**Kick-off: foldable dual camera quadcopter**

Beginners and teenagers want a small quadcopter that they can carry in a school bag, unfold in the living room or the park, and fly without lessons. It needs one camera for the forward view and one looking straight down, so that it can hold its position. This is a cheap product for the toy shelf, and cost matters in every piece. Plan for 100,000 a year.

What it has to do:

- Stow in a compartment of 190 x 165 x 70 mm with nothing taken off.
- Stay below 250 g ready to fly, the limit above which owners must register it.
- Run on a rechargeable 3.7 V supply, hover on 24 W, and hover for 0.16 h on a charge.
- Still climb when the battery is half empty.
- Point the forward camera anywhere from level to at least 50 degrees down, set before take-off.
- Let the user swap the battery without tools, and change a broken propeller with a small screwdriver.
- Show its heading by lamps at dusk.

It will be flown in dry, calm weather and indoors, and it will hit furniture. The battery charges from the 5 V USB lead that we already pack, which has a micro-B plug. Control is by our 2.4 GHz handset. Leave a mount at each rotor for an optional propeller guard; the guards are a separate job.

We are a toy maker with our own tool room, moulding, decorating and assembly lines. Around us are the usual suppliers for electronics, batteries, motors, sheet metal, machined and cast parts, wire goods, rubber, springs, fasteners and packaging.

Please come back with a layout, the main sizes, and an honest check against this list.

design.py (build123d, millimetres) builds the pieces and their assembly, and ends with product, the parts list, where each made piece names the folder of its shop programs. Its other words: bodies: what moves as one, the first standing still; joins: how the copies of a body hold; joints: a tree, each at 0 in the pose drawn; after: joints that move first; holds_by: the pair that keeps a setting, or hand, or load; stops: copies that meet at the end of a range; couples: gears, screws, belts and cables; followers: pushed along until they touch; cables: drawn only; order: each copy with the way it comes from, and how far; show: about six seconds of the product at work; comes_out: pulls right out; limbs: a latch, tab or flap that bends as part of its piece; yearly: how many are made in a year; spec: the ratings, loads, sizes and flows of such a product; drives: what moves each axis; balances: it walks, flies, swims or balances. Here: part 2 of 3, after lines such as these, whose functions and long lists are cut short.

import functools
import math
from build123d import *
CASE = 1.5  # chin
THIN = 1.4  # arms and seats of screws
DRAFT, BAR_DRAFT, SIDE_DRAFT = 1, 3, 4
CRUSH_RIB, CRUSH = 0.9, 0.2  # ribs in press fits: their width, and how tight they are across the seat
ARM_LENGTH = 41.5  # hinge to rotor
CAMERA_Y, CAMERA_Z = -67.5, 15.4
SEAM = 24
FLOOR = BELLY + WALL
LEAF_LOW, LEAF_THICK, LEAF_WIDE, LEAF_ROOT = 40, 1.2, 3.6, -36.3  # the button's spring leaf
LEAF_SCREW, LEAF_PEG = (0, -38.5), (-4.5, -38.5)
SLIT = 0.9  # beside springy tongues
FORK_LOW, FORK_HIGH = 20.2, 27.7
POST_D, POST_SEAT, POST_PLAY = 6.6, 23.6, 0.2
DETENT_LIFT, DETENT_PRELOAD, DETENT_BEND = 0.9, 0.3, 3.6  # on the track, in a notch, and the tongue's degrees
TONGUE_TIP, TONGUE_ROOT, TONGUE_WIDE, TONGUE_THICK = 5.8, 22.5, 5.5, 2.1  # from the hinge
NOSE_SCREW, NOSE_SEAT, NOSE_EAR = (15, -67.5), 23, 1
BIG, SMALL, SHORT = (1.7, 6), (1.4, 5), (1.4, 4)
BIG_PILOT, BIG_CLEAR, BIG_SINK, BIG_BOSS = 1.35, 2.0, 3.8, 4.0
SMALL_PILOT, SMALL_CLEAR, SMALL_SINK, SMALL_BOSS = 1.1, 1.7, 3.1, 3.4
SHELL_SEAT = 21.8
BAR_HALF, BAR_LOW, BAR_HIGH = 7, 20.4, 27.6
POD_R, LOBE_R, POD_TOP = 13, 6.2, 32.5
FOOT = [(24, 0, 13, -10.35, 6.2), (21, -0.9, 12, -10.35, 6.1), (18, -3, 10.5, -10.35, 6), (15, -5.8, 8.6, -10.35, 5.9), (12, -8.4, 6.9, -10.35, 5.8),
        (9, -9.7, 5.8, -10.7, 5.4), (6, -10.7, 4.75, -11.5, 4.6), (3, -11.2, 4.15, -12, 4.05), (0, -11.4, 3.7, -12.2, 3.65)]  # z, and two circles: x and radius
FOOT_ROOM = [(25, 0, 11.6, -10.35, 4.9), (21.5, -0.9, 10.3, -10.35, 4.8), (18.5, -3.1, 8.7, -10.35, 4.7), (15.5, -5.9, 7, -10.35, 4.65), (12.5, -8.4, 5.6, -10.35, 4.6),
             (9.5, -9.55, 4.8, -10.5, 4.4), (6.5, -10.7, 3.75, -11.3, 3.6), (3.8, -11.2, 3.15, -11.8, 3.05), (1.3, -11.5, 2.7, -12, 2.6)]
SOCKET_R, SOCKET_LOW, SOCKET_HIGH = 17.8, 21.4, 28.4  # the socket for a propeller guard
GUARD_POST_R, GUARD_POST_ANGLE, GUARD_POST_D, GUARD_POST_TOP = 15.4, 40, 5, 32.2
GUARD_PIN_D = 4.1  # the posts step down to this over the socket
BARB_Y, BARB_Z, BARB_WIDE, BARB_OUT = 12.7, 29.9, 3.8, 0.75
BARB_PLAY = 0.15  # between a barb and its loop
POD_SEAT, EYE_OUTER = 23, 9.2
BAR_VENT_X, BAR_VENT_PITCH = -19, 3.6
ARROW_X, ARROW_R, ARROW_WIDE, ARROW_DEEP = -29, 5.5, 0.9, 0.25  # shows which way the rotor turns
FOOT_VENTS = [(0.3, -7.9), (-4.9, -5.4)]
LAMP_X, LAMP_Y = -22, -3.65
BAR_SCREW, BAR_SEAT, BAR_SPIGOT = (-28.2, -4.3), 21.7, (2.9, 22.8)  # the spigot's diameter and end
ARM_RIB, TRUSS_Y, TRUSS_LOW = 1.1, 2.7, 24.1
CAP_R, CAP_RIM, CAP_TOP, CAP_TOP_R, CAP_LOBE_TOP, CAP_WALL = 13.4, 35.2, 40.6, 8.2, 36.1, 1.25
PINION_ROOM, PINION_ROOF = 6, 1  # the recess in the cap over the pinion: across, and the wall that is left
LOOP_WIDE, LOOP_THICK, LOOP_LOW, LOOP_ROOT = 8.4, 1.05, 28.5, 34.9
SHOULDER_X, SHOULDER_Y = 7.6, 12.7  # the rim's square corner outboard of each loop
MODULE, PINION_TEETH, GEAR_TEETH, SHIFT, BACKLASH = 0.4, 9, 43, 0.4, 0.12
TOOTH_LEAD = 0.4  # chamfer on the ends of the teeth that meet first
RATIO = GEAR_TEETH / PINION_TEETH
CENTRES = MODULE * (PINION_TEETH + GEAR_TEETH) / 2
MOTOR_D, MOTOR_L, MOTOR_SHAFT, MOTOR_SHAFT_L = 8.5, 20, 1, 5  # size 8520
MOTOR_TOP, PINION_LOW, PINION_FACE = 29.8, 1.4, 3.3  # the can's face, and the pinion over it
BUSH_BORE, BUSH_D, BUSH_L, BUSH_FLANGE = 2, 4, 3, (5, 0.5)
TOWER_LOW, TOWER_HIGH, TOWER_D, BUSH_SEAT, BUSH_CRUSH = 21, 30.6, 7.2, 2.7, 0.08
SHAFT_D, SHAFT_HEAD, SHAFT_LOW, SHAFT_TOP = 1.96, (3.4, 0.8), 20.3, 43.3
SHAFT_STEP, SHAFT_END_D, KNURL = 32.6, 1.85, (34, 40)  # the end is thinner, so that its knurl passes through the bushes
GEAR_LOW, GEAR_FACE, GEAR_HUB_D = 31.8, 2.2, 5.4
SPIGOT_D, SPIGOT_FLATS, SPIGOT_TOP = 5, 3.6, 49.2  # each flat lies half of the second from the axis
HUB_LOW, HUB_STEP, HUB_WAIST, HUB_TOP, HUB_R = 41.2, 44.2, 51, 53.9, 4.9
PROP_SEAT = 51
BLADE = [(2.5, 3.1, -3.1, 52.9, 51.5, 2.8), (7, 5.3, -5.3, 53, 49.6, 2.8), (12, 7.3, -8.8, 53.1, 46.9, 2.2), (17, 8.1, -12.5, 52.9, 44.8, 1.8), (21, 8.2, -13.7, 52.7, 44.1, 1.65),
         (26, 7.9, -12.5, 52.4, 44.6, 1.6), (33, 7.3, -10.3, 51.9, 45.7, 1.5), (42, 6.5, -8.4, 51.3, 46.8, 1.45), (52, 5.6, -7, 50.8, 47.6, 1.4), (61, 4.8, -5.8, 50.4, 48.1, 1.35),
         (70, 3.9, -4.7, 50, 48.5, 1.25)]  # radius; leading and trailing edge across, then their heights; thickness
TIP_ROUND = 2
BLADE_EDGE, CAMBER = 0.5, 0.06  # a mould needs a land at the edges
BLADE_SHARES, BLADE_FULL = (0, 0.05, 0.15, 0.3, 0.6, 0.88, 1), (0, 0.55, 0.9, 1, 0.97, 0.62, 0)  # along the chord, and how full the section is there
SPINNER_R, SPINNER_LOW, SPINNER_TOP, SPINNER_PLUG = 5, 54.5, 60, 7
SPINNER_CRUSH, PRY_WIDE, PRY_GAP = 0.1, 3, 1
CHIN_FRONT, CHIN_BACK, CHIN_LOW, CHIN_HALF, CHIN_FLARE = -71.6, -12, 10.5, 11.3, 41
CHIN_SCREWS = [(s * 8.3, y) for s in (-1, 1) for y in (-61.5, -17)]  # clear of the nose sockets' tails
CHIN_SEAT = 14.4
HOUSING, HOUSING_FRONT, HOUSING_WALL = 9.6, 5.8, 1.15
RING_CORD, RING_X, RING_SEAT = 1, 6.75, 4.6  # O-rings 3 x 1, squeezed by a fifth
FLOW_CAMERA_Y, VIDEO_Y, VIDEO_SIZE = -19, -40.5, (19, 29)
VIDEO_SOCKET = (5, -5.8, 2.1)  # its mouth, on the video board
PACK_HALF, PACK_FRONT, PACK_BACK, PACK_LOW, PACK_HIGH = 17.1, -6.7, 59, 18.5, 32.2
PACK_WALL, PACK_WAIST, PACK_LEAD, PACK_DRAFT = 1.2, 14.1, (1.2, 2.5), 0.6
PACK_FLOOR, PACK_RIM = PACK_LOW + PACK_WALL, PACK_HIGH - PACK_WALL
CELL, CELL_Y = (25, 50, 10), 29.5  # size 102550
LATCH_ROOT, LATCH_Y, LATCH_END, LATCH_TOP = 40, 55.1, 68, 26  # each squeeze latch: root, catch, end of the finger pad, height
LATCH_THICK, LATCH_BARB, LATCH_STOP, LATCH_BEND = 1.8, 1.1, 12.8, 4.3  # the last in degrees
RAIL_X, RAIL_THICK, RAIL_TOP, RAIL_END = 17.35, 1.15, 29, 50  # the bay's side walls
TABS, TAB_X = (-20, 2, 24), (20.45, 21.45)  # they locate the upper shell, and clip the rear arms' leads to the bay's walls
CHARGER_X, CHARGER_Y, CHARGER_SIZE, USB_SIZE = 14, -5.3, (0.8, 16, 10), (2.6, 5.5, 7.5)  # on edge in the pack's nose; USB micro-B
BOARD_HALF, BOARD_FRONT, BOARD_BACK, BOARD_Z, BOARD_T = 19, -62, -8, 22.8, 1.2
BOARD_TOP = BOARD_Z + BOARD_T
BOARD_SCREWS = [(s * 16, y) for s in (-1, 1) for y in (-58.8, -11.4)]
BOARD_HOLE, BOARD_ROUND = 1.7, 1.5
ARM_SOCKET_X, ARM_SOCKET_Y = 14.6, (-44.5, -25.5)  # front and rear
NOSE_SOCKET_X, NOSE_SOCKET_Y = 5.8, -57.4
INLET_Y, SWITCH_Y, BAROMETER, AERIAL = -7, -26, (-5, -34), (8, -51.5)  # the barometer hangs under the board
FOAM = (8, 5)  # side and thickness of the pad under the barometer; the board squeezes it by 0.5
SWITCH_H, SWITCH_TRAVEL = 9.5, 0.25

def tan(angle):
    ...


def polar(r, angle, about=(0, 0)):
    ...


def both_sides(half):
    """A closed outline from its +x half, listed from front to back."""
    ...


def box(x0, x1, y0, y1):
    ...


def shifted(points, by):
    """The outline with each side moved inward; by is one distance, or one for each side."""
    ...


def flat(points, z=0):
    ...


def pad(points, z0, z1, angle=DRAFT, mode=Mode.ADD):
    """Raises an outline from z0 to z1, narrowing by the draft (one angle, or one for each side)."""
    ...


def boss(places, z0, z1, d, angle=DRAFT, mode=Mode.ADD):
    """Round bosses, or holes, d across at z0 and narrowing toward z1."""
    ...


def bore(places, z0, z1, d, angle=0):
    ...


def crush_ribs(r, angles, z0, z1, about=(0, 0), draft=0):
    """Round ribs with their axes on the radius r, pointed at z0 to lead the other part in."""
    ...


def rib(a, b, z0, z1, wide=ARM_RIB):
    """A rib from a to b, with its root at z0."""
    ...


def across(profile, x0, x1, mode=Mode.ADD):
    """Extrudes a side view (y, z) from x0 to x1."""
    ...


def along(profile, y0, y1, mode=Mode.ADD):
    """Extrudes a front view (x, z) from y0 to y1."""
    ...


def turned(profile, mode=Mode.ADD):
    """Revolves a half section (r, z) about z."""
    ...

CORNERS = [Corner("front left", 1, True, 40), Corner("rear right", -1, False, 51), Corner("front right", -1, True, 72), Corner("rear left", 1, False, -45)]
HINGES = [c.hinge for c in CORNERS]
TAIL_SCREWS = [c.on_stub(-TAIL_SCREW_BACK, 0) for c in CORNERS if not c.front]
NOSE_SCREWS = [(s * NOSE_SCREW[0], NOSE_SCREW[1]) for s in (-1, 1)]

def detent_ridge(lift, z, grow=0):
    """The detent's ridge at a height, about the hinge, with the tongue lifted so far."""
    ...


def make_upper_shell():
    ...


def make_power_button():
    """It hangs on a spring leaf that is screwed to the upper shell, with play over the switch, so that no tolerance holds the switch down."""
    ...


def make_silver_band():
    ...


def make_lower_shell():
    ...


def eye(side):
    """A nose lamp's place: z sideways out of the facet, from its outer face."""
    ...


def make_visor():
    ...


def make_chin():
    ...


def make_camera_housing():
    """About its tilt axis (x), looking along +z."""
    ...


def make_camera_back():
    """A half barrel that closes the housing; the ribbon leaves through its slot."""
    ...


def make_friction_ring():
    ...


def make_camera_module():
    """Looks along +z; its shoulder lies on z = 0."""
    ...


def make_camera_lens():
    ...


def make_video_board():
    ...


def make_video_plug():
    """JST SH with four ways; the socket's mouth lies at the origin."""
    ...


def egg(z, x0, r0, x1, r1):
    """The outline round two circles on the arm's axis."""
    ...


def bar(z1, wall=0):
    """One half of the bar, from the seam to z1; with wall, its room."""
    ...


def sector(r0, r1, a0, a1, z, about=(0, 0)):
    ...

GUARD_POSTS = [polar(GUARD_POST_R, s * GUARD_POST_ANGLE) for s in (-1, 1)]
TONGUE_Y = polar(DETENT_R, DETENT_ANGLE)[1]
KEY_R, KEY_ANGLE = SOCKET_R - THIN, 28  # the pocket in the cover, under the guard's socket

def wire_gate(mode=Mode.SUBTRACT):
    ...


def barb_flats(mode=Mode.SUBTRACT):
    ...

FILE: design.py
@functools.cache
def make_arm_a():
    """The arm's top half with its gear carrier, for the front left and rear right corners."""
    deck, motor, hinge, axis = BAR_HIGH - THIN, [(-CENTRES, 0)], [(-ARM_LENGTH, 0)], [(0, 0)]
    lean = (POD_TOP - SEAM) * tan(DRAFT)
    with BuildPart() as room:
        add(bar(BAR_HIGH, THIN))
        loft([egg(z, 0, POD_R - THIN, -CENTRES, LOBE_R - THIN) for z in (SEAM - 1, deck)], ruled=True)
        pad([(-CENTRES + x, y) for x, y in both_sides([(2.4, -8), (5.5, -3), (5.5, 3), (2.4, 8)])], SEAM - 1, deck, 0, Mode.SUBTRACT)  # the motor's bulkhead
    with BuildPart() as gear_room:
        boss(axis, POD_TOP, BAR_HIGH, 2 * (POD_R - THIN - lean))
        bore(motor, BAR_HIGH - 1, MOTOR_TOP + 1.2, MOTOR_D + 2.8, DRAFT)
        boss(motor, POD_TOP, MOTOR_TOP + 1.2, 2 * (LOBE_R - THIN - lean), 0)
    with BuildPart() as arm:
        add(bar(BAR_HIGH))
        loft([egg(z, 0, POD_R - d, -CENTRES, LOBE_R - d) for z, d in ((SEAM, 0), (POD_TOP, lean))], ruled=True)
        # the guard's socket: a curved wall between two hollow posts, with a third post in the middle
        loft([sector(POD_R - 1, SOCKET_R - d, -GUARD_POST_ANGLE, GUARD_POST_ANGLE, z) for z, d in ((SEAM, 0), (SOCKET_HIGH, 0.15))], ruled=True)
        for a0, a1 in ((-29, -8), (8, 29)):
            extrude(sector(POD_R + 0.1, SOCKET_R - 1.4, a0, a1, SEAM + 1.4), SOCKET_HIGH - SEAM, dir=(0, 0, 1), mode=Mode.SUBTRACT)
        boss(GUARD_POSTS, SEAM, SOCKET_HIGH + 0.1, GUARD_POST_D + 0.1, 1.5)
        boss(GUARD_POSTS, SOCKET_HIGH, GUARD_POST_TOP, GUARD_PIN_D, 1.5)
        for s in (-1, 1):
            pad([polar(r, s * GUARD_POST_ANGLE + a) for r, a in ((POD_R - 1, -7), (GUARD_POST_R, -5.5), (GUARD_POST_R, 5.5), (POD_R - 1, 7))], SEAM, GUARD_POST_TOP - 0.3)
        boss([(GUARD_POST_R - 0.4, 0)], SOCKET_HIGH - 0.5, SOCKET_HIGH + 2.4, 3.2)
        pad(box(POD_R - 1, GUARD_POST_R - 0.4, -1.1, 1.1), SOCKET_HIGH - 0.5, SOCKET_HIGH + 2.2)
        bore(GUARD_POSTS, GUARD_POST_TOP, GUARD_POST_TOP - 2, 2.2)
        bore([(GUARD_POST_R - 0.3, 0)], SOCKET_HIGH + 3, SOCKET_HIGH - 0.5, 1.2)
        add([room.part, gear_room.part], mode=Mode.SUBTRACT)
        # barbs for the cap's loops, each over a flat that lets the core reach it
        barb_flats()
        for s in (-1, 1):
            root, tip = s * (BARB_Y - 0.3), s * (BARB_Y + BARB_OUT)
            across([(root, BARB_Z), (tip, BARB_Z), (tip, BARB_Z + 0.5), (root, POD_TOP - 0.1)], -BARB_WIDE / 2, BARB_WIDE / 2)
        # the shaft's tower, ribbed to the pod's wall, with holes for the motor's cooling air between the ribs
        boss(axis, BAR_HIGH, TOWER_HIGH, TOWER_D)
        boss(axis, deck, TOWER_LOW, TOWER_D)
        for a in range(-120, 181, 60):
            for z0, z1 in ((BAR_HIGH, TOWER_HIGH - 0.2), (deck, SEAM + 0.1)):
                rib(polar(2.8, a), polar(5.4 if a == 180 else POD_R - 1, a), z0, z1)
        bore([polar(8, a) for a in (-90, -30, 30, 90)], BAR_HIGH, deck, 4)
        for z0, z1 in ((TOWER_HIGH, TOWER_HIGH - BUSH_SEAT), (TOWER_LOW, TOWER_LOW + BUSH_SEAT)):
            bore(axis, z0, z1, BUSH_D + 0.04)  # a close bore carries the bush; the ribs only keep it in
            crush_ribs((BUSH_D - BUSH_CRUSH + CRUSH_RIB) / 2, (0, 120, 240), z0, z1)
        bore(axis, TOWER_LOW, TOWER_HIGH, 3.2, DRAFT)
        # the motor's seat, with two shells below the seam so that it holds half the can
        shells = ((0, MOTOR_TOP - MOTOR_L / 2), (180, BAR_LOW + THIN + 0.3))
        for a, low in shells:
            loft([sector(3, 5.6 - d, a - 43 + 5 * d, a + 43 - 5 * d, z, motor[0]) for z, d in ((SEAM + 0.2, 0), (low, 0.06))], ruled=True)
        bore(motor, shells[0][1], MOTOR_TOP, MOTOR_D + 0.26, 0.6)
        for angles, low in (*[((a - 32, a + 32), low) for a, low in shells], ((-90, 90), SEAM)):
            crush_ribs((MOTOR_D - CRUSH + CRUSH_RIB) / 2 + 0.03, angles, low, MOTOR_TOP + 0.2, motor[0], 0.55)
        bore(motor, MOTOR_TOP, POD_TOP, 5.4)
        # a truss that stiffens the channel against twisting; the leads lie between it and the wall
        ends, side = (-ARM_LENGTH + 5.4, LAMP_X - 3.4), THIN - BAR_HALF - 0.2
        rib((-ARM_LENGTH + 3, TRUSS_Y), (ends[1] + 0.5, TRUSS_Y), deck, TRUSS_LOW)
        rib((ends[0], TRUSS_Y - 0.2), BAR_SCREW, deck, TRUSS_LOW, THIN)
        rib((ends[1], TRUSS_Y - 0.2), (ends[0], side), deck, TRUSS_LOW, THIN)
        # the hinge's eye, the spigot of the bar's screw and a key under the guard's socket carry the shear between the halves
        boss(hinge, deck, BAR_LOW, EYE_OUTER + 0.1, 0.6)
        bore(hinge, BAR_LOW, BAR_HIGH, POST_D + 0.04 + POST_PLAY, 0.65)
        boss([BAR_SCREW], deck, BAR_SPIGOT[1], BAR_SPIGOT[0] + 0.06, 0.6)
        pad(box(BAR_SCREW[0] - 1, BAR_SCREW[0] + 1, BAR_SCREW[1] - 1, side), deck, TRUSS_LOW, 0.6)
        loft([sector(KEY_R - 1.25 + d, KEY_R - 0.02 - d, 0.2 + 4 * d - KEY_ANGLE, KEY_ANGLE - 0.2 - 4 * d, z) for z, d in ((SEAM, 0), (SEAM - 1, 0.05))], ruled=True)
        # the cover's screw holes, and the pin that holds the lamp down
        bore([BAR_SCREW], BAR_SPIGOT[1], BAR_SEAT + SHORT[1] + 0.6, SMALL_PILOT + 0.03, 0.6)
        bore(GUARD_POSTS, SEAM, POD_SEAT + SMALL[1] + 0.9, SMALL_PILOT + 0.03, 0.6)
        boss([(LAMP_X, LAMP_Y)], deck, SEAM + 0.1, 1.3, 0)
        with BuildSketch(Plane.XY.offset(BAR_HIGH - ARROW_DEEP)):
            centre = (ARROW_X + ARROW_R, 0)
            add(sector(ARROW_R - ARROW_WIDE / 2, ARROW_R + ARROW_WIDE / 2, 158, 220, 0, centre))
            Polygon(*[polar(r, a, centre) for r, a in ((ARROW_R + 1.1, 160), (ARROW_R - 1.1, 160), (ARROW_R, 136))], align=None)
        extrude(amount=ARROW_DEEP, mode=Mode.SUBTRACT)
        wire_gate()
        with BuildSketch(Plane.XY.offset(deck - 0.1)):
            with Locations((BAR_VENT_X, 0)):
                with GridLocations(0, BAR_VENT_PITCH, 1, 3):
                    SlotOverall(2.4, 1.2)
        extrude(amount=THIN + 0.2, mode=Mode.SUBTRACT)
    return arm.part


def make_arm_b():
    with BuildPart() as arm:
        add(mirror(make_arm_a(), Plane.XZ, mode=Mode.PRIVATE))
    return arm.part


@functools.cache
def foot(rows, sole=0):
    """A smooth funnel through the rows; with sole, the last row stands so high over a rounded end."""
    z, x0, r0, x1, r1 = rows[-1]
    funnel = Solid.make_loft([egg(*row).outer_wire() for row in (*rows[:-1], (z + sole, x0, r0, x1, r1))])
    if not sole:
        return funnel
    rounding = [polar(sole, a, (-sole, sole)) for a in (0, -30, -60, -90)]
    return funnel.fuse(Solid.make_loft([egg(z + h, x0, r0 + d, x1, r1 + d).outer_wire() for d, h in rounding], ruled=True))


@functools.cache
def make_foot_a():
    """The arm's bottom half: the bar's cover, the funnel under the gear, and the foot round the motor."""
    hinge, floor = (-ARM_LENGTH, 0), BAR_LOW + THIN
    with BuildPart() as room:
        add([bar(BAR_LOW, THIN), foot(tuple(FOOT_ROOM))])
        for s in (-1, 1):  # ribs that keep the motor up in its seat, however warm
            pad(box(-CENTRES - 1.1, -CENTRES - 0.1, s * 2.9, s * 7), MOTOR_TOP - MOTOR_L - 0.15, 2, -0.6, Mode.SUBTRACT)
    with BuildPart() as cover:
        add(foot(tuple(FOOT), 0.9))
        add(bar(BAR_LOW))
        loft([sector(POD_R - 3, SOCKET_R - d, -GUARD_POST_ANGLE, GUARD_POST_ANGLE, z) for z, d in ((SEAM, 0), (SOCKET_LOW, 0.15))], ruled=True)
        boss(GUARD_POSTS, SEAM, SOCKET_LOW, GUARD_POST_D + 0.1, 1.5)
        add(room.part, mode=Mode.SUBTRACT)
        extrude(sector(POD_R - 2, KEY_R, -KEY_ANGLE, KEY_ANGLE, SOCKET_LOW + THIN), 3, dir=(0, 0, 1), mode=Mode.SUBTRACT)
        with BuildSketch(Plane.XY.offset(BAR_LOW)):
            with Locations(*FOOT_VENTS):
                SlotOverall(2.6, 1.3)
        extrude(amount=-15, mode=Mode.SUBTRACT)
        bore([(FOOT[-1][1] - 0.4, 0)], -1, 2, 4.2)  # the motor's cooling air leaves here
        bore(GUARD_POSTS, SOCKET_LOW - 1, POD_SEAT, SMALL_SINK)
        bore(GUARD_POSTS, BAR_LOW, SEAM + 1, SMALL_CLEAR)
        bore([hinge], BAR_LOW - 1, floor + 0.1, EYE_OUTER + 0.06)
        wire_gate()
        # the seat of the bar's screw, with a socket for the top half's spigot, and the lamp's window
        boss([BAR_SCREW], floor, SEAM - 0.2, BAR_SPIGOT[0] + 2, 0)
        bore([BAR_SCREW], BAR_SPIGOT[1], SEAM, BAR_SPIGOT[0] + 0.15, -2)
        bore([BAR_SCREW], BAR_LOW - 1, BAR_SEAT, SMALL_SINK - 0.1)
        bore([BAR_SCREW], BAR_LOW, SEAM, SMALL_CLEAR)
        pad(box(LAMP_X - 1.7, LAMP_X + 1.7, LAMP_Y - 0.85, LAMP_Y + 0.85), BAR_LOW - 1, floor + 0.1, 0, Mode.SUBTRACT)
        # the detent: a springy tongue in the floor, with a ridge under its tip. It is drawn as moulded, so the ridge lies in the notch's flanks by its preload
        tip, root, y0, y1, top = hinge[0] + TONGUE_TIP, hinge[0] + TONGUE_ROOT, TONGUE_Y - TONGUE_WIDE / 2, TONGUE_Y + TONGUE_WIDE / 2, BAR_LOW + TONGUE_THICK
        pad([(tip, y0), (root + 2.6, y0), (root + 2.6, y1 - 1), (root, y1), (tip, y1)], floor, top, 0)
        slit = [(tip, y0), (root, y0), (root, y0 - SLIT), (tip - 3, y0 - SLIT), (tip - 3, y1 - 2.4), (tip - SLIT, y1 - 1.2), (tip - SLIT, y1 + SLIT), (root, y1 + SLIT), (root, y1), (tip, y1)]
        pad(slit, BAR_LOW - 1, top + 0.1, 0, Mode.SUBTRACT)
        loft([flat([(hinge[0] + u, v) for u, v in detent_ridge(0, z, grow)], z) for z, grow in ((BAR_LOW, 0), (FORK_LOW - DETENT_LIFT, -0.1))], ruled=True)
    return cover.part


def make_foot_b():
    with BuildPart() as cover:
        add(mirror(make_foot_a(), Plane.XZ, mode=Mode.PRIVATE))
    return cover.part


def cap_hull(wall=0):
    low = POD_TOP - bool(wall)
    with BuildPart() as hull:
        turned([(0, low), (CAP_R - wall * 1.15, low), (CAP_R - 0.15 - wall * 1.15, CAP_RIM - 0.4 - wall * 0.75), *([] if wall else [(CAP_R - 0.55, CAP_RIM), (CAP_R - 1, CAP_RIM)]),
                (CAP_TOP_R - wall * 0.45, CAP_TOP - wall), (0, CAP_TOP - wall)])
        x, y = CENTRES + LOBE_R - 0.15 - wall, LOBE_R - 0.3 - wall
        with BuildPart() as lobe:
            pad(box(-x, -5, -y, y), low, CAP_LOBE_TOP - wall, 2)
            fillet(lobe.edges().filter_by(lambda e: e.center().X < 1 - x and 0.3 < e.center().Z - low < 3.3), 3.6 - wall)
            if not wall:
                fillet(lobe.edges().group_by(Axis.Z)[-1].filter_by(lambda e: e.center().X < -6), 0.6)
    return hull.part


def loop_windows():
    y, w = POD_R + 0.05, BARB_WIDE / 2 + 0.15
    for s in (-1, 1):
        pad(box(-w, w, s * y, s * (y + 3)), BARB_Z - BARB_PLAY, CAP_TOP, [-3, -0.6, -3, -0.6], Mode.SUBTRACT)


def loop_reliefs():
    """The rim is cut away behind each loop, so that its legs spring over their whole length."""
    w = LOOP_WIDE / 2 + 0.4
    for s in (-1, 1):
        pad(box(-w, w, s * (POD_R - 3.4), s * (POD_R + 0.6)), POD_TOP, LOOP_ROOT, 0, Mode.SUBTRACT)


def make_pod_cap():
    y, w = POD_R + 0.05, LOOP_WIDE / 2
    with BuildPart() as cap:
        add(cap_hull())
        pad(box(w, SHOULDER_X, -SHOULDER_Y, SHOULDER_Y), POD_TOP, CAP_RIM - 0.1)
        loop_reliefs()
        for s in (-1, 1):
            with BuildPart() as loop:
                pad(box(-w, w, s * y, s * (y + LOOP_THICK)), LOOP_ROOT, LOOP_LOW, 0.55)
                chamfer(loop.edges().filter_by(Axis.Y, tolerance=2).group_by(Axis.Z)[0], 0.9)
                pad(box(-w, w, s * (y - 2.4), s * (y + LOOP_THICK)), LOOP_ROOT, LOOP_ROOT + 1, 3)
        loop_windows()
        add(cap_hull(CAP_WALL), mode=Mode.SUBTRACT)
        with BuildPart(mode=Mode.SUBTRACT):  # room for the pinion and the motor's shaft, with their end float
            boss([(-CENTRES, 0)], POD_TOP, CAP_TOP, PINION_ROOM)
            add(cap_hull(PINION_ROOF), mode=Mode.INTERSECT)
        for a in (-119, -61, 61, 119):  # tabs that centre it in the pod
            loft([sector(10.2 + d, 11.38 - d, a - 5 + 5 * d, a + 5 - 5 * d, z) for z, d in ((CAP_RIM + 1, 0), (POD_TOP - 0.9, 0.06))], ruled=True)
        bore([(0, 0)], CAP_RIM, CAP_TOP + 1, GEAR_HUB_D + 1)
        with BuildSketch(Plane.XY.offset(POD_TOP)):
            with PolarLocations(9.9, 4, 45):
                Rectangle(2.2, 3)
        extrude(amount=CAP_TOP - POD_TOP, mode=Mode.SUBTRACT)
    return cap.part


def make_lamp_lens():
    """Fills the window under an arm and holds its lamp board."""
    floor = BAR_LOW + THIN
    with BuildPart() as lens:
        pad(box(-1.6, 1.6, -0.8, 0.8), floor, BAR_LOW, 2)
        pad(box(-3.2, 3.2, -1.8, 1.8), floor, SEAM - 0.1, 0)
        pad(box(-2.15, 2.15, -2, 2), SEAM - 0.8, SEAM, 0, Mode.SUBTRACT)
        pad(box(-1.1, 1.1, -0.75, 0.75), SEAM - 1.7, SEAM, 0, Mode.SUBTRACT)
    return lens.part


def make_lamp_board():
    with BuildPart() as board:
        pad(box(-2.1, 2.1, -1.5, 1.5), SEAM - 0.8, SEAM, 0)
        pad(box(-1, 1, -0.65, 0.65), SEAM - 0.8, SEAM - 1.6, 0)
    return board.part


# ------------------------------------------------------------------ rotor drive

def gear_outline(teeth, shift, thinner, z):
    """Involute teeth of 20 degrees; the first is centred on +x."""
    pitch = MODULE * teeth / 2
    base, tip, root = pitch * math.cos(math.radians(20)), pitch + MODULE * (1 + shift), pitch - MODULE * (1.25 - shift)
    involute = lambda a: math.tan(a) - a
    thick = MODULE * (math.pi / 2 + 2 * shift * tan(20)) - thinner
    half = lambda r: math.degrees(thick / (2 * pitch) + involute(math.radians(20)) - involute(math.acos(min(base / r, 1))))
    edges, start = [], max(base, root)
    for k in range(teeth):
        up, down = [[(*polar(r, 360 * k / teeth + s * half(r)), z) for r in (start, (start + tip) / 2, tip)] for s in (-1, 1)]
        foot_up, foot_down, following = [(*polar(root, 360 * n / teeth + s * half(root)), z) for n, s in ((k, -1), (k, 1), (k + 1, -1))]
        edges += [Edge.make_three_point_arc(*up), Edge.make_line(up[2], down[2]), Edge.make_three_point_arc(*down[::-1]), Edge.make_line(foot_down, following)]
        if root < base:
            edges += [Edge.make_line(foot_up, up[0]), Edge.make_line(down[0], foot_down)]
    return Face(Wire(edges))


def spigot_section(flats, z, play=0):
    """Round, with two flats for hand A or three for hand B, so that neither propeller goes on the other's gear."""
    wide = SPIGOT_FLATS + play
    with BuildSketch(Plane.XY.offset(z)) as section:
        Circle((SPIGOT_D + play) / 2)
        if flats == 2:
            Rectangle(SPIGOT_D + 2, wide, mode=Mode.INTERSECT)
        else:
            Polygon(*[polar(wide, a) for a in (60, 180, 300)], align=None, mode=Mode.INTERSECT)
    return section.sketch


def tooth_lead(teeth, shift, z, way):
    """Chamfers the teeth's ends at z; way points into the gear."""
    tip = MODULE * (teeth / 2 + 1 + shift)
    turned([(tip - TOOTH_LEAD - 0.2, z - way * 0.2), (tip + 0.2, z - way * 0.2), (tip + 0.2, z + way * (TOOTH_LEAD + 0.2))], Mode.SUBTRACT)


def main_gear(flats):
    """It is pressed on until the shaft's end seats on the floor of its bore, which leaves the rotor 0.25 of end play."""
    axis, top = [(0, 0)], GEAR_LOW + GEAR_FACE
    with BuildPart() as gear:
        extrude(gear_outline(GEAR_TEETH, -SHIFT, BACKLASH, GEAR_LOW), GEAR_FACE, dir=(0, 0, 1))
        tooth_lead(GEAR_TEETH, -SHIFT, GEAR_LOW, 1)
        bore(axis, GEAR_LOW + 1.1, top, MODULE * GEAR_TEETH - 3.4)
        bore([polar(5.1, 72 * k) for k in range(5)], GEAR_LOW, top, 2.8)
        boss(axis, GEAR_LOW, HUB_LOW, GEAR_HUB_D + 0.1, 0.5)
        boss(axis, GEAR_LOW, TOWER_HIGH + BUSH_FLANGE[1] + 0.05, BUSH_D, 0)
        loft([spigot_section(flats, HUB_LOW), spigot_section(flats, SPIGOT_TOP, -0.16)], ruled=True)
        bore(axis, TOWER_HIGH, SHAFT_TOP, SHAFT_END_D - 0.08)
        bore(axis, TOWER_HIGH, SHAFT_STEP + 0.3, SHAFT_D - 0.02)
        bore(axis, TOWER_HIGH + BUSH_FLANGE[1], GEAR_LOW - 0.3, SHAFT_D + 0.5, 35)
        bore(axis, PROP_SEAT - BIG[1] - 0.55, SPIGOT_TOP, BIG_PILOT)
    return gear.part


def make_main_gear_a():
    return main_gear(2)


def make_main_gear_b():
    return main_gear(3)


def make_rotor_shaft():
    """Its head bears the thrust under the lower bush. The straight knurl that drives the gear is rolled on, but drawn plain"""
    r, end, head = SHAFT_D / 2, SHAFT_END_D / 2, SHAFT_HEAD[0] / 2
    with BuildPart() as shaft:
        turned([(0, SHAFT_LOW - SHAFT_HEAD[1]), (head - 0.2, SHAFT_LOW - SHAFT_HEAD[1]), (head, SHAFT_LOW - SHAFT_HEAD[1] + 0.2), (head, SHAFT_LOW),
                (r, SHAFT_LOW), (r, SHAFT_STEP - 0.3), (end, SHAFT_STEP), (end, SHAFT_TOP - 0.5), (end - 0.15, SHAFT_TOP), (0, SHAFT_TOP)])
    return shaft.part


def make_bush():
    """The flange stands on z = 0."""
    with BuildPart() as bush:
        turned([(BUSH_BORE / 2, BUSH_FLANGE[1]), (BUSH_FLANGE[0] / 2, BUSH_FLANGE[1]), (BUSH_FLANGE[0] / 2, 0), (BUSH_D / 2, 0), (BUSH_D / 2, BUSH_FLANGE[1] - BUSH_L + 0.3),
                (BUSH_D / 2 - 0.3, BUSH_FLANGE[1] - BUSH_L), (BUSH_BORE / 2, BUSH_FLANGE[1] - BUSH_L)])
    return bush.part


def make_motor_can():
    with BuildPart() as can:
        boss([(0, 0)], 0, -MOTOR_L, MOTOR_D, 0)
        fillet(can.edges().group_by(Axis.Z)[-1], 0.4)
        boss([(0, 0)], 0, 0.5, 3, 0)
        bore([(0, 0)], -MOTOR_L, 0.4 - MOTOR_L, MOTOR_D - 1)
        bore([(0, 0)], 0.5, 2 - MOTOR_L, MOTOR_SHAFT + 0.06)
    return can.part


def make_motor_shaft():
    with BuildPart() as shaft:
        boss([(0, 0)], MOTOR_SHAFT_L, 3 - MOTOR_L, MOTOR_SHAFT, 0)
    return shaft.part


def make_motor_pinion():
    with BuildPart() as pinion:
        extrude(gear_outline(PINION_TEETH, SHIFT, 0.02, PINION_LOW), PINION_FACE, dir=(0, 0, 1))
        tooth_lead(PINION_TEETH, SHIFT, PINION_LOW + PINION_FACE, -1)
        bore([(0, 0)], 0, 5, MOTOR_SHAFT)
    return pinion.part


def camber_line(row, shares):
    """Points on a blade section's middle line, by their share of the chord from the leading edge."""
    r, lead, trail, high, low, _ = row
    return [Vector(r, lead + (trail - lead) * t, high + (low - high) * t + 4 * CAMBER * (lead - trail) * t * (1 - t) * min(r / 12, 1)) for t in shares]


def blade_section(row):
    shares = BLADE_SHARES
    halves = [(BLADE_EDGE + (row[5] - BLADE_EDGE) * f) / 2 for f in BLADE_FULL]
    top, bottom = [[p + Vector(0, 0, s * h) for p, h in zip(camber_line(row, shares), halves)] for s in (1, -1)]
    return Wire([Edge.make_spline(top, parameters=list(shares)), Edge.make_line(top[-1], bottom[-1]),
                 Edge.make_spline(bottom, parameters=list(shares)), Edge.make_line(bottom[0], top[0])])


def two_blades(flats):
    """A propeller that turns anticlockwise, seen from above, for a spigot with so many flats."""
    blade, axis = Solid.make_loft([blade_section(row) for row in BLADE]), [(0, 0)]
    with BuildPart() as propeller:
        turned([(0, HUB_LOW), (3.6, HUB_LOW), (3.8, HUB_STEP), (4.2, HUB_STEP + 0.3), (HUB_R, HUB_WAIST), (HUB_R, HUB_TOP), (0, HUB_TOP)])
        add([blade, blade.rotate(Axis.Z, 180)])
        tip, lead, trail = BLADE[-1][:3]
        with BuildSketch(Plane.XY.offset(HUB_LOW)):  # the tips' corners
            for x, y in [(s * (tip + 0.1), s * edge) for s in (-1, 1) for edge in (lead + 0.35, trail - 0.35)]:
                with Locations((x, y)):
                    Rectangle(2 * TIP_ROUND, 2 * TIP_ROUND)
                with Locations((x - math.copysign(TIP_ROUND, x), y - math.copysign(TIP_ROUND, y))):
                    Circle(TIP_ROUND, mode=Mode.SUBTRACT)
        extrude(amount=HUB_TOP - HUB_LOW, mode=Mode.SUBTRACT)
        loft([spigot_section(flats, HUB_LOW, 0.15), spigot_section(flats, SPIGOT_TOP + 0.55, -0.01)], ruled=True, mode=Mode.SUBTRACT)
        bore(axis, HUB_TOP + 1, PROP_SEAT, SPINNER_PLUG)
        pad(box(-PRY_WIDE / 2, PRY_WIDE / 2, -HUB_R - 1, HUB_R + 1), SPINNER_LOW - PRY_GAP, HUB_TOP + 1, -20, Mode.SUBTRACT)  # for a nail under the spinner
        bore(axis, HUB_LOW, HUB_TOP, BIG_CLEAR)
    return propeller.part


def make_propeller_b():
    return two_blades(3)


def make_propeller_a():
    """Turns clockwise."""
    with BuildPart() as propeller:
        add(mirror(two_blades(2), Plane.XZ, mode=Mode.PRIVATE))
    return propeller.part


def make_spinner():
    """Its ribbed plug seats on the floor of the hub's pocket; a nail in one of the hub's notches lifts it off."""
    plug, skirt = SPINNER_PLUG / 2 - 0.1, (SPINNER_R, HUB_TOP + 1.1)
    with BuildPart() as spinner:
        with BuildSketch(Plane.XZ):
            with BuildLine():
                Polyline(skirt, (SPINNER_R + 0.05, SPINNER_LOW), (plug, SPINNER_LOW), (plug - 0.05, PROP_SEAT), (2.3, PROP_SEAT),
                         (2.2, HUB_TOP + 2.8), (1.1, SPINNER_TOP - 1.7), (0, SPINNER_TOP - 1.7), (0, SPINNER_TOP), (0.3, SPINNER_TOP))
                TangentArc((0.3, SPINNER_TOP), skirt, tangent=(1, -0.1))
            make_face()
        revolve()
        crush_ribs((SPINNER_PLUG + SPINNER_CRUSH - CRUSH_RIB) / 2, range(0, 360, 120), PROP_SEAT, SPINNER_LOW)
    return spinner.part


# ------------------------------------------------------------------ battery

INLET_Z = BOARD_TOP + 2.6  # the axis of the XT30 pair
PACK_LEAN = (PACK_RIM - PACK_LOW) * tan(PACK_DRAFT)
PACK_GRIP = box(-LATCH_STOP, LATCH_STOP, PACK_BACK - PACK_WALL, LATCH_END - 1.5)
USB_LOW = PACK_FLOOR + (CHARGER_SIZE[2] - USB_SIZE[2]) / 2


def pack_plan(inset=0):
    """The pack at its rim, with a lead-in at the nose and a waist for the latches."""
    x, y = PACK_LEAD
    half = [(PACK_HALF - x, PACK_FRONT), (PACK_HALF, PACK_FRONT + y), (PACK_HALF, LATCH_ROOT), (PACK_WAIST, LATCH_ROOT), (PACK_WAIST, LATCH_Y + 0.2), (LATCH_STOP, PACK_BACK)]
    return shifted(both_sides(half), inset + PACK_LEAN)


def socket_groove(mouth, play=0):
    """From and to what y the grip groove of the XT30 socket runs."""
    return mouth + 3 + play, mouth + 4.4 - play


def latch_arm(s):
    """A squeeze latch from above: the springy arm, and a finger pad with two ribs and a lip."""
    x = PACK_HALF
    ribs = [p for y in (LATCH_END - 7.5, LATCH_END - 5) for p in ((x, y - 0.9), (x + 0.6, y - 0.3), (x + 0.6, y + 0.3), (x, y + 0.9))]
    line = [(x - LATCH_THICK, LATCH_ROOT - 1), (x, LATCH_ROOT - 1), *ribs, (x, LATCH_END - 2.8), (x + 1.3, LATCH_END - 1.2), (x + 1.3, LATCH_END), (x - LATCH_THICK, LATCH_END)]
    return [(s * a, b) for a, b in line]


def make_battery_case():
    """An open tray for the cell, with room for it to swell. Finger and thumb squeeze its two latches against the block between them, and pull it out by that grip."""
    with BuildPart() as case:
        pad(pack_plan(-PACK_LEAN), PACK_LOW, PACK_RIM, PACK_DRAFT)
        for s in (-1, 1):
            pad(latch_arm(s), PACK_LOW, LATCH_TOP, PACK_DRAFT)
            x, tip = s * (PACK_HALF - 0.3), s * (PACK_HALF + LATCH_BARB)
            pad([(x, LATCH_Y - 4), (tip, LATCH_Y - 0.7), (tip, LATCH_Y), (x, LATCH_Y)], PACK_LOW, SEAM - 0.3, PACK_DRAFT)
        pad(PACK_GRIP, PACK_LOW, LATCH_TOP, PACK_DRAFT)
        pad(shifted(PACK_GRIP, PACK_WALL), PACK_LOW, LATCH_TOP - PACK_WALL, DRAFT, Mode.SUBTRACT)
        pad(pack_plan(PACK_WALL - 0.1), PACK_RIM, PACK_FLOOR, PACK_DRAFT, Mode.SUBTRACT)
        for s in (-1, 1):  # the socket's cradle, with teeth in its groove that take the force of plugging
            pad(box(s * 2, s * 3.2, PACK_FRONT + 0.5, PACK_FRONT + 6), PACK_FLOOR - 0.2, BOARD_TOP, 0.6)
            pad(box(s * 2.05, s * 3.15, *socket_groove(PACK_FRONT, 0.1)), BOARD_TOP, BOARD_TOP + 0.4, 0)
        guard = CELL_Y - CELL[1] / 2 - 0.5
        pad(box(-6, 6, guard - 1.3, guard), PACK_FLOOR - 0.2, PACK_RIM - 0.6, 0.6)  # keeps the socket's pins from the cell
        pad(box(-5.15, 5.15, PACK_FRONT - 1, PACK_FRONT + 2), BOARD_TOP, PACK_HIGH, -3, Mode.SUBTRACT)
        # the charger stands against two ribs, with a third behind it that takes the push of the USB plug
        back, end, wall = CHARGER_X + CHARGER_SIZE[0], CHARGER_Y + CHARGER_SIZE[1], PACK_HALF - 0.6
        for y in (CHARGER_Y + 4, end - 4):
            pad(box(back, wall, y - 1, y + 1), PACK_FLOOR - 0.2, PACK_FLOOR + 2.8, 0)
        pad(box(CHARGER_X - 0.8, wall, end + 0.05, end + 1.25), PACK_FLOOR - 0.2, PACK_RIM - 2, 0.6)
        pad(box(CHARGER_X - USB_SIZE[0] - 0.05, CHARGER_X + 0.05, PACK_FRONT - 1, PACK_FRONT + 2), USB_LOW, PACK_HIGH, -0.6, Mode.SUBTRACT)
    return case.part


def make_battery_lid():
    """Its lip locates it on the tray. It is welded by ultrasound; the ridge that melts is left off"""
    socket_top, nose = INLET_Z + 2.6, PACK_FRONT + PACK_LEAN
    with BuildPart() as lid:
        pad(pack_plan(), PACK_RIM, PACK_HIGH, 3)
        across([(nose, PACK_HIGH - 0.7), (nose + PACK_LEAD[1], PACK_HIGH), (nose, PACK_HIGH)], -PACK_HALF, PACK_HALF, Mode.SUBTRACT)
        pad(pack_plan(PACK_WALL), PACK_RIM, PACK_RIM - 0.5, 3)
        pad(pack_plan(PACK_WALL + 1), PACK_RIM, PACK_RIM - 1, 0, Mode.SUBTRACT)
        # tabs that close the notches over both sockets, and the hole for the charger's lamp
        pad(box(-5, 5, nose, nose + 1.4), PACK_RIM, socket_top, 0)
        pad(box(CHARGER_X - USB_SIZE[0], CHARGER_X, nose, nose + 1.2), PACK_RIM, USB_LOW + USB_SIZE[2] + 0.05, 0)
        pad(box(-4, 4, *socket_groove(PACK_FRONT, 0.1)), PACK_RIM, socket_top - 0.4, 0)
        bore([(CHARGER_X - 0.8, CHARGER_Y + 12)], PACK_RIM - 1, PACK_HIGH, 1.2)
    return lid.part


def make_cell():
    w, l = CELL[0] / 2, CELL[1] / 2
    with BuildPart() as cell:
        pad(box(-w, w, -l, l), 0, CELL[2], 0)
        fillet(cell.edges().filter_by(Axis.Y), 2)
    return cell.part


def make_charger():
    """The board stands on its edge at the origin, with its parts toward -x. The socket is reached only with the pack out of the aircraft."""
    thick, long, high = CHARGER_SIZE
    usb = box(-USB_SIZE[0], 0, (high - USB_SIZE[2]) / 2, (high + USB_SIZE[2]) / 2)
    with BuildPart() as charger:
        pad(box(0, thick, 0, long), 0, high, 0)
        along(usb, -1.2, USB_SIZE[1] - 1.2)
        along(shifted(usb, 0.3), -1.2, 2.5, Mode.SUBTRACT)
        pad(box(-1.8, 0, 5, 9), 0.8, 4.8, 0)  # coil
        pad(box(-0.9, 0, 10.5, 14.5), 2, 6, 0)  # converter
        pad(box(-0.7, 0, 11.2, 12.8), 8.6, 9.4, 0)  # lamp
    return charger.part


def make_battery_socket():
    """XT30 female: its nose points to -y from the origin."""
    with BuildPart() as socket:
        along(box(-5.1, 5.1, -2.6, 2.6), 0, 6)
        along(box(-4.2, 4.2, -1.8, 1.8), -6, 0)
        chamfer(socket.edges().group_by(Axis.Y)[0], 0.4)
        for s in (-1, 1):
            along(box(-6, 6, s * 2.1, s * 3), *socket_groove(0), Mode.SUBTRACT)
        with Locations(*[Location((s * 2.5, 7.2, 0), (90, 0, 0)) for s in (-1, 1)]):
            Cylinder(1.2, 2.4)
    return socket.part


def make_battery_inlet():
    """XT30 male for boards: its mouth lies at the origin."""
    with BuildPart() as inlet:
        along(box(-5.1, 5.1, -2.6, 2.6), -9, 0)
        along(box(-4.3, 4.3, -1.9, 1.9), -6.2, 0, Mode.SUBTRACT)
        chamfer(inlet.faces().sort_by(Axis.Y)[-1].inner_wires()[0].edges(), 0.3)
        for s in (-1, 1):
            pad(box(s * 1.7, s * 3.3, -13.9, -9), -0.8, 0.8, 0)
            pad(box(s * 1.7, s * 3.3, -13.9, -12.3), -2.6, 0, 0)
    return inlet.part


# ------------------------------------------------------------------ electrics

def make_flight_board():
    with BuildPart() as board:
        pad(box(-BOARD_HALF, BOARD_HALF, BOARD_FRONT, BOARD_BACK), 0, BOARD_T, 0)
        fillet(board.edges().filter_by(Axis.Z), BOARD_ROUND)
        bore(BOARD_SCREWS, 0, BOARD_T, BOARD_HOLE)
    return board.part


def header(length, wide, high):
    """A shrouded header with its key slot, standing on z = 0."""
    with BuildPart() as socket:
        pad(box(-length / 2, length / 2, -wide / 2, wide / 2), 0, high, 0)
        pad(shifted(box(-length / 2, length / 2, -wide / 2, wide / 2), 0.7), 2, high, 0, Mode.SUBTRACT)
        pad(box(-1, 1, 0, wide), 3, high, 0, Mode.SUBTRACT)
    return socket.part


def plug(length, wide, high):
    with BuildPart() as housing:
        pad(shifted(box(-length / 2, length / 2, -wide / 2, wide / 2), 0.69), 2, high + 2, 0)
        pad(box(-0.9, 0.9, 0, wide / 2), 3.2, high + 2, 0)
    return housing.part


XH, PH = (12.4, 5.75, 7), (9.9, 4.5, 6)  # JST XH and PH with four ways


def make_arm_socket():
    return header(*XH)


def make_arm_plug():
    return plug(*XH)


def make_nose_socket():
    return header(*PH)


def make_nose_plug():
    return plug(*PH)


def make_switch_body():
    with BuildPart() as body:
        pad(box(-3, 3, -3, 3), 0, 3.5, 0)
        for y in (-2.25, 2.25):
            pad(box(-4.5, 4.5, y - 0.35, y + 0.35), 0, 0.3, 0)
        bore([(0, 0)], 3.5, 2.2, 3.7)
    return body.part


def make_switch_plunger():
    with BuildPart() as plunger:
        boss([(0, 0)], 2.7, SWITCH_H, 3.5, 0)
    return plunger.part


def make_barometer_foam():
    """Bare open-cell foam, with no tape on it. The board squeezes it round the barometer."""
    with BuildPart() as foam:
        with BuildSketch():
            RectangleRounded(FOAM[0], FOAM[0], 1)
        extrude(amount=FOAM[1])
    return foam.part


def make_nose_lamp():
    with BuildPart() as lamp:
        boss([(0, 0)], 0, 1, 3.8, 0)
        boss([(0, 0)], 1, 3.7, 3, 0)
        with Locations((0, 0, 3.7)):
            Sphere(1.5)
        for s in (-1, 1):
            pad(box(s * 1, s * 1.5, -0.25, 0.25), 0, -4, 0)
    return lamp.part


def tapping_screw(d, length):
    """Pan head with a cross recess."""
    head, high = 0.95 * d, 0.83 * d
    with BuildPart() as screw:
        turned([(0, -length), (0.1 * d, -length), (d / 2, 0.8 * d - length), (d / 2, 0), (head, 0), (head, 0.55 * high), (0.68 * head, high), (0, high)])
        for x, y in ((0.5 * d, 0.12 * d), (0.12 * d, 0.5 * d)):
            pad(box(-x, x, -y, y), 0.35 * high, high, 0, Mode.SUBTRACT)
    return screw.part


def make_body_screw():
    return tapping_screw(*BIG)


def make_arm_screw():
    return tapping_screw(*SMALL)


def make_bar_screw():
    return tapping_screw(*SHORT)


# ------------------------------------------------------------------ places

def standing(x, y, z, turn=0):
    return Location((x, y, z), (0, 0, turn))


def hanging(x, y, z):
    return Location((x, y, z), (180, 0, 0))


def rotor_place(c):
    return standing(*c.rotor, 0, c.propeller)


def pinion_place(c):
    """Turned so that a gap of the pinion meets the gear's tooth."""
    return standing(*c.motor, MOTOR_TOP, c.angle + 180 / PINION_TEETH - (c.propeller - c.angle - 180) * RATIO)


def arm_socket_place(c):
    return standing(c.left * ARM_SOCKET_X, ARM_SOCKET_Y[not c.front], BOARD_TOP, 90)


SHELL_SCREWS = [*[(*p, POST_SEAT) for p in HINGES], *[(*p, SHELL_SEAT) for p in TAIL_SCREWS], *[(*p, NOSE_SEAT) for p in NOSE_SCREWS]]
CAMERA = Location((0, CAMERA_Y, CAMERA_Z), (90, 0, 0))
CAMERA_MODULES = [CAMERA * Pos(0, 0, HOUSING_FRONT - HOUSING_WALL), hanging(0, FLOW_CAMERA_Y, CHIN_LOW + CASE)]
VIDEO_BOARD = standing(0, VIDEO_Y, CHIN_LOW + CASE + 0.5)
LAMP_BACK = 4.1  # from a facet's face to the lamp's base

if __name__ == "__main__":
    arm_a, arm_b, foot_a, foot_b, propeller_a, propeller_b = make_arm_a(), make_arm_b(), make_foot_a(), make_foot_b(), make_propeller_a(), make_propeller_b()
    cap, lens, lamp, shaft, bush, spinner = make_pod_cap(), make_lamp_lens(), make_lamp_board(), make_rotor_shaft(), make_bush(), make_spinner()
    gear_a, gear_b = make_main_gear_a(), make_main_gear_b()
    can, motor_shaft, pinion, body_screw, arm_screw = make_motor_can(), make_motor_shaft(), make_motor_pinion(), make_body_screw(), make_arm_screw()
    arm_socket, arm_plug, nose_socket, nose_plug, nose_lamp = make_arm_socket(), make_arm_plug(), make_nose_socket(), make_nose_plug(), make_nose_lamp()
    ring, bar_screw = make_friction_ring(), make_bar_screw()
    assembly = Compound(children=[
        Location() * make_lower_shell(),  # Lower shell-1
        Location() * make_upper_shell(),  # Upper shell-1
        Location() * make_silver_band(),  # Silver band-1
        Location() * make_power_button(),  # Power button-1
        Location() * make_visor(),  # Visor-1
        Location() * make_chin(),  # Chin-1
        *[eye(s) * Pos(0, 0, -LAMP_BACK) * nose_lamp for s in (1, -1)],  # Nose lamp
        CAMERA * make_camera_housing(),  # Camera housing-1

        CAMERA * make_camera_back(),  # Camera back-1
        *[Location((s * RING_X, CAMERA_Y, CAMERA_Z), (0, 90, 0)) * ring for s in (1, -1)],  # Friction ring
        CAMERA_MODULES[0] * make_camera_module(),  # Front camera-1
        CAMERA_MODULES[0] * make_camera_lens(),  # Front camera lens-1
        CAMERA_MODULES[1] * make_camera_module(),  # Flow camera-1
        CAMERA_MODULES[1] * make_camera_lens(),  # Flow camera lens-1
        VIDEO_BOARD * make_video_board(),  # Video board-1
        VIDEO_BOARD * Pos(*VIDEO_SOCKET) * make_video_plug(),  # Video plug-1
        standing(0, 0, BOARD_Z) * make_flight_board(),  # Flight board-1
        *[arm_socket_place(c) * arm_socket for c in CORNERS],  # Arm socket
        *[arm_socket_place(c) * arm_plug for c in CORNERS],  # Arm plug
        *[standing(s * NOSE_SOCKET_X, NOSE_SOCKET_Y, BOARD_TOP) * nose_socket for s in (1, -1)],  # Nose socket
        *[standing(s * NOSE_SOCKET_X, NOSE_SOCKET_Y, BOARD_TOP) * nose_plug for s in (1, -1)],  # Nose plug
        standing(0, INLET_Y, INLET_Z) * make_battery_inlet(),  # Battery inlet-1
        standing(0, SWITCH_Y, BOARD_TOP) * make_switch_body(),  # Power switch-1
        standing(0, SWITCH_Y, BOARD_TOP) * make_switch_plunger(),  # Power switch plunger-1
        standing(*BAROMETER, FLOOR) * make_barometer_foam(),  # Barometer foam-1
        Location() * make_battery_case(),  # Battery case-1
        Location() * make_battery_lid(),  # Battery lid-1
        standing(0, CELL_Y, PACK_FLOOR) * make_cell(),  # Cell-1
        standing(CHARGER_X, CHARGER_Y, PACK_FLOOR) * make_charger(),  # Charger-1
        standing(0, PACK_FRONT, INLET_Z) * make_battery_socket(),  # Battery socket-1
        *[c.place * arm_a for c in CORNERS if c.hand > 0],  # Arm A
        *[c.place * arm_b for c in CORNERS if c.hand < 0],  # Arm B
        *[c.place * foot_a for c in CORNERS if c.hand > 0],  # Foot A
        *[c.place * foot_b for c in CORNERS if c.hand < 0],  # Foot B
        *[c.place * cap for c in CORNERS],  # Pod cap
        *[c.place * Pos(LAMP_X, c.hand * LAMP_Y, 0) * lens for c in CORNERS],  # Lamp lens
        *[c.place * Pos(LAMP_X, c.hand * LAMP_Y, 0) * lamp for c in CORNERS if c.front],  # White lamp
        *[c.place * Pos(LAMP_X, c.hand * LAMP_Y, 0) * lamp for c in CORNERS if not c.front],  # Red lamp
        *[standing(*c.rotor, TOWER_HIGH) * bush for c in CORNERS],  # Bush
        *[hanging(*c.rotor, TOWER_LOW) * bush for c in CORNERS],  # Bush
        *[standing(*c.motor, MOTOR_TOP) * can for c in CORNERS if c.hand > 0],  # Motor A
        *[standing(*c.motor, MOTOR_TOP) * can for c in CORNERS if c.hand < 0],  # Motor B
        *[pinion_place(c) * motor_shaft for c in CORNERS if c.hand > 0],  # Motor shaft A
        *[pinion_place(c) * motor_shaft for c in CORNERS if c.hand < 0],  # Motor shaft B
        *[pinion_place(c) * pinion for c in CORNERS if c.hand > 0],  # Motor pinion A
        *[pinion_place(c) * pinion for c in CORNERS if c.hand < 0],  # Motor pinion B
        *[rotor_place(c) * shaft for c in CORNERS],  # Rotor shaft
        *[rotor_place(c) * gear_a for c in CORNERS if c.hand > 0],  # Main gear A
        *[rotor_place(c) * gear_b for c in CORNERS if c.hand < 0],  # Main gear B
        *[rotor_place(c) * propeller_a for c in CORNERS if c.hand > 0],  # Propeller A
        *[rotor_place(c) * propeller_b for c in CORNERS if c.hand < 0],  # Propeller B
        *[rotor_place(c) * spinner for c in CORNERS],  # Spinner
        *[standing(*c.rotor, PROP_SEAT) * body_screw for c in CORNERS],  # Body screw
        *[hanging(*p) * body_screw for p in SHELL_SCREWS],  # Body screw
        *[hanging(*p, CHIN_SEAT) * body_screw for p in CHIN_SCREWS],  # Body screw
        *[c.place * hanging(*p, POD_SEAT) * arm_screw for c in CORNERS for p in GUARD_POSTS],  # Arm screw
        *[standing(*p, BOARD_TOP) * arm_screw for p in BOARD_SCREWS],  # Arm screw
        hanging(*LEAF_SCREW, LEAF_LOW) * arm_screw,  # Arm screw-13
        *[c.place * hanging(BAR_SCREW[0], c.hand * BAR_SCREW[1], BAR_SEAT) * bar_screw for c in CORNERS],  # Bar screw
    ])


# ------------------------------------------------------------------ the product

def copies(piece, numbers):
    return [f"{piece}-{n}" for n in numbers]


def of(piece, c):
    """That corner's copy; arms, feet, propellers, gears and motors come in two hands, and arm lamps in two colours."""
    k = CORNERS.index(c)
    if piece == "Arm lamp":
        return f"{'White' if c.front else 'Red'} lamp-{k // 2 + 1}"
    return f"{piece} {'AB'[k // 2]}-{k % 2 + 1}" if piece in ("Arm", "Foot", "Propeller", "Main gear", "Motor", "Motor shaft", "Motor pinion") else f"{piece}-{k + 1}"


def each(piece):
    return [of(piece, c) for c in CORNERS]


def lower_bush(c):
    return f"Bush-{CORNERS.index(c) + 5}"


def arm_screws(c):
    return [*copies("Arm screw", range(2 * CORNERS.index(c) + 1, 2 * CORNERS.index(c) + 3)), of("Bar screw", c)]


def arm_steps(c):
    return [{"put": [of("Arm", c)]},
            {"put": [of("Bush", c)], "from": UP, "travel": 10},
            {"put": [lower_bush(c)], "from": DOWN, "travel": 10},
            {"put": [of("Rotor shaft", c)], "from": DOWN, "travel": 30},
            {"put": [of("Main gear", c)], "from": UP, "travel": 15},
            {"put": [of("Motor", c), of("Motor shaft", c), of("Motor pinion", c)], "from": DOWN, "travel": 20},  # the free pinion turns into mesh on its chamfer
            {"group": f"{c.name} foot", "steps": [{"put": [of("Foot", c)]}, {"put": [of("Lamp lens", c)], "from": UP, "travel": 10},
                                                  {"put": [of("Arm lamp", c)], "from": UP, "travel": 10}]},
            {"put": [f"@{c.name} foot"], "from": DOWN, "travel": 25},
            {"put": arm_screws(c), "from": DOWN, "travel": 15},
            {"put": [of("Pod cap", c)], "from": UP, "travel": 25}]


def detent(c):
    y0, y1 = sorted(c.hand * (TONGUE_Y + s * (TONGUE_WIDE / 2 + 0.02)) for s in (-1, 1))
    return {"name": f"{c.name} detent", "of": of("Foot", c), "box": [[TONGUE_TIP - 0.2 - ARM_LENGTH, y0, FORK_LOW - DETENT_LIFT - 0.1], [TONGUE_ROOT - ARM_LENGTH, y1, BAR_LOW + TONGUE_THICK + 0.1]],
            "at": [*c.at(TONGUE_ROOT, TONGUE_Y), BAR_LOW + TONGUE_THICK / 2], "axis": [*polar(1, c.angle + 90), 0], "range": [0, DETENT_BEND]}


def latch(name, s):
    x0, x1 = sorted((s * (PACK_HALF - LATCH_THICK - 0.2), s * (PACK_HALF + 2)))
    return {"name": name, "of": "Battery case-1", "box": [[x0, LATCH_ROOT + 0.1, PACK_LOW - 0.1], [x1, LATCH_END + 0.1, LATCH_TOP + 0.1]],
            "at": [s * (PACK_HALF - LATCH_THICK / 2), LATCH_ROOT, (PACK_LOW + LATCH_TOP) / 2], "axis": [0, 0, s], "range": [0, LATCH_BEND]}


def cable(d, colour, *runs):
    """A lead through runs of (body, points); at each point it heads from the one before to the one after."""
    way = [(body, Vector(p)) for body, points in runs for p in points]
    steps = [(b - a).normalized() for (_, a), (_, b) in zip(way, way[1:])]
    heads = [before + after for before, after in zip([steps[0], *steps], [*steps, steps[-1]])]
    return {"d": d, "finish": f"{colour} plastic", "through": [[body, [round(v, 2) for v in p], [round(v, 3) for v in h.normalized()]] for (body, p), h in zip(way, heads)]}


MOTOR_LEAD, LAMP_LEAD = 1.1, 0.9  # AWG 24 and AWG 28 over their insulation, for JST SXH-001T contacts
LEAD_COLOURS = {1: ("white", "black", "brown", "black"), -1: ("red", "blue", "brown", "black")}  # by hand, on pins 1 to 4: motor plus and minus, lamp plus and minus


def arm_leads(c):
    """Two leads from the motor and two from the lamp, two by two round the hinge's eye, with a slack loop in the stub, to that arm's plug."""
    leads, top, can = [], BOARD_TOP + XH[2] + 2, MOTOR_TOP - MOTOR_L
    for k, colour in enumerate(LEAD_COLOURS[c.hand]):
        lamp, e = divmod(k, 2)
        d, z, out = (LAMP_LEAD if lamp else MOTOR_LEAD), 24.25 + 1.05 * lamp, MOTOR_LEAD * e
        if lamp:
            x = LAMP_X - 1.4 + 2.8 * e
            start = [(x, LAMP_Y + 0.6, SEAM), (x, LAMP_Y + 3, z - 0.2), (x - 0.4 * e, 2 + 0.6 * e, z), (-24.3 + e, 3.75 + out, z), (-27, 3.85 + out, z)]
        else:
            y, under = 1.3 * e - 0.65, 23.4 - 0.95 * e  # they pass under the motor's bulkhead
            start = [(-10.8, y, can + 0.4), (-10.7, y, can - 0.8), (-8.4, y, can - 2.2), (-5.6, y, can - 0.2), (-4.7, y + 1.2, 14), (-4.3 + 0.4 * e, 3.7 + 0.9 * e, 18.3), (-6.6, 5.6 + 0.6 * e, under - 0.9),
                     (-10.4, 4.9, under), (-15, 4.35 + 0.55 * e, under), (-19.5, 3.85 + out, z - 0.3 - 0.3 * e), (-25, 3.85 + out, z)]
        in_arm = [*[(x + ARM_LENGTH, y, h) for x, y, h in start], (7.5, 3.85 + out, z), (4, 3.85 + out, z), *[(*polar(5.25 + out, a), z) for a in (80, 110)]]
        in_arm = [(*c.at(u, v), h) for u, v, h in in_arm]
        loop = [(*c.on_stub(u - 0.6 * out, v + 0.9 * out), z + rise) for u, v, rise in ((-6.5, 2.2, 0), (-12.5, -2, 0.3), (-17.5, -0.5, 0.6), (-22.5, 4.2, 0.3))]
        pin = ARM_SOCKET_Y[not c.front] + 2.5 * (1.5 - k)
        if c.front:
            rise = [(24, out - 35.2, z + 1), (20.3 - lamp, out - 35, 28.5 + 0.6 * lamp), (20.1 - lamp, out - 36, 34), (17.6, (pin - 37) / 2, 37.4 + 0.5 * k)]
        else:  # below the seam, between the bay's wall and the tabs
            x, h = RAIL_X + RAIL_THICK + 0.5 + 0.95 * lamp, 22.2 + out
            rise = [(23.5, 37.4 + 0.5 * e, z - 0.8), (x + 0.5, 32.5, h + 0.2), *[(x, y, h) for y in (TABS[2] + 3.5, TABS[2], TABS[1])], (x, -8.5, h + 3), (x - 0.3, -15.5 + out, 33 + 0.5 * k), (17.6, pin + 3, 37.4 + 0.5 * k)]
        rise += [(ARM_SOCKET_X + 0.4, pin, top + 2.8), (ARM_SOCKET_X, pin, top)]
        leads.append(cable(d, colour, (f"{c.name} arm", in_arm), ("frame", [*loop, *[(c.left * x, y, h) for x, y, h in rise]])))
    return leads
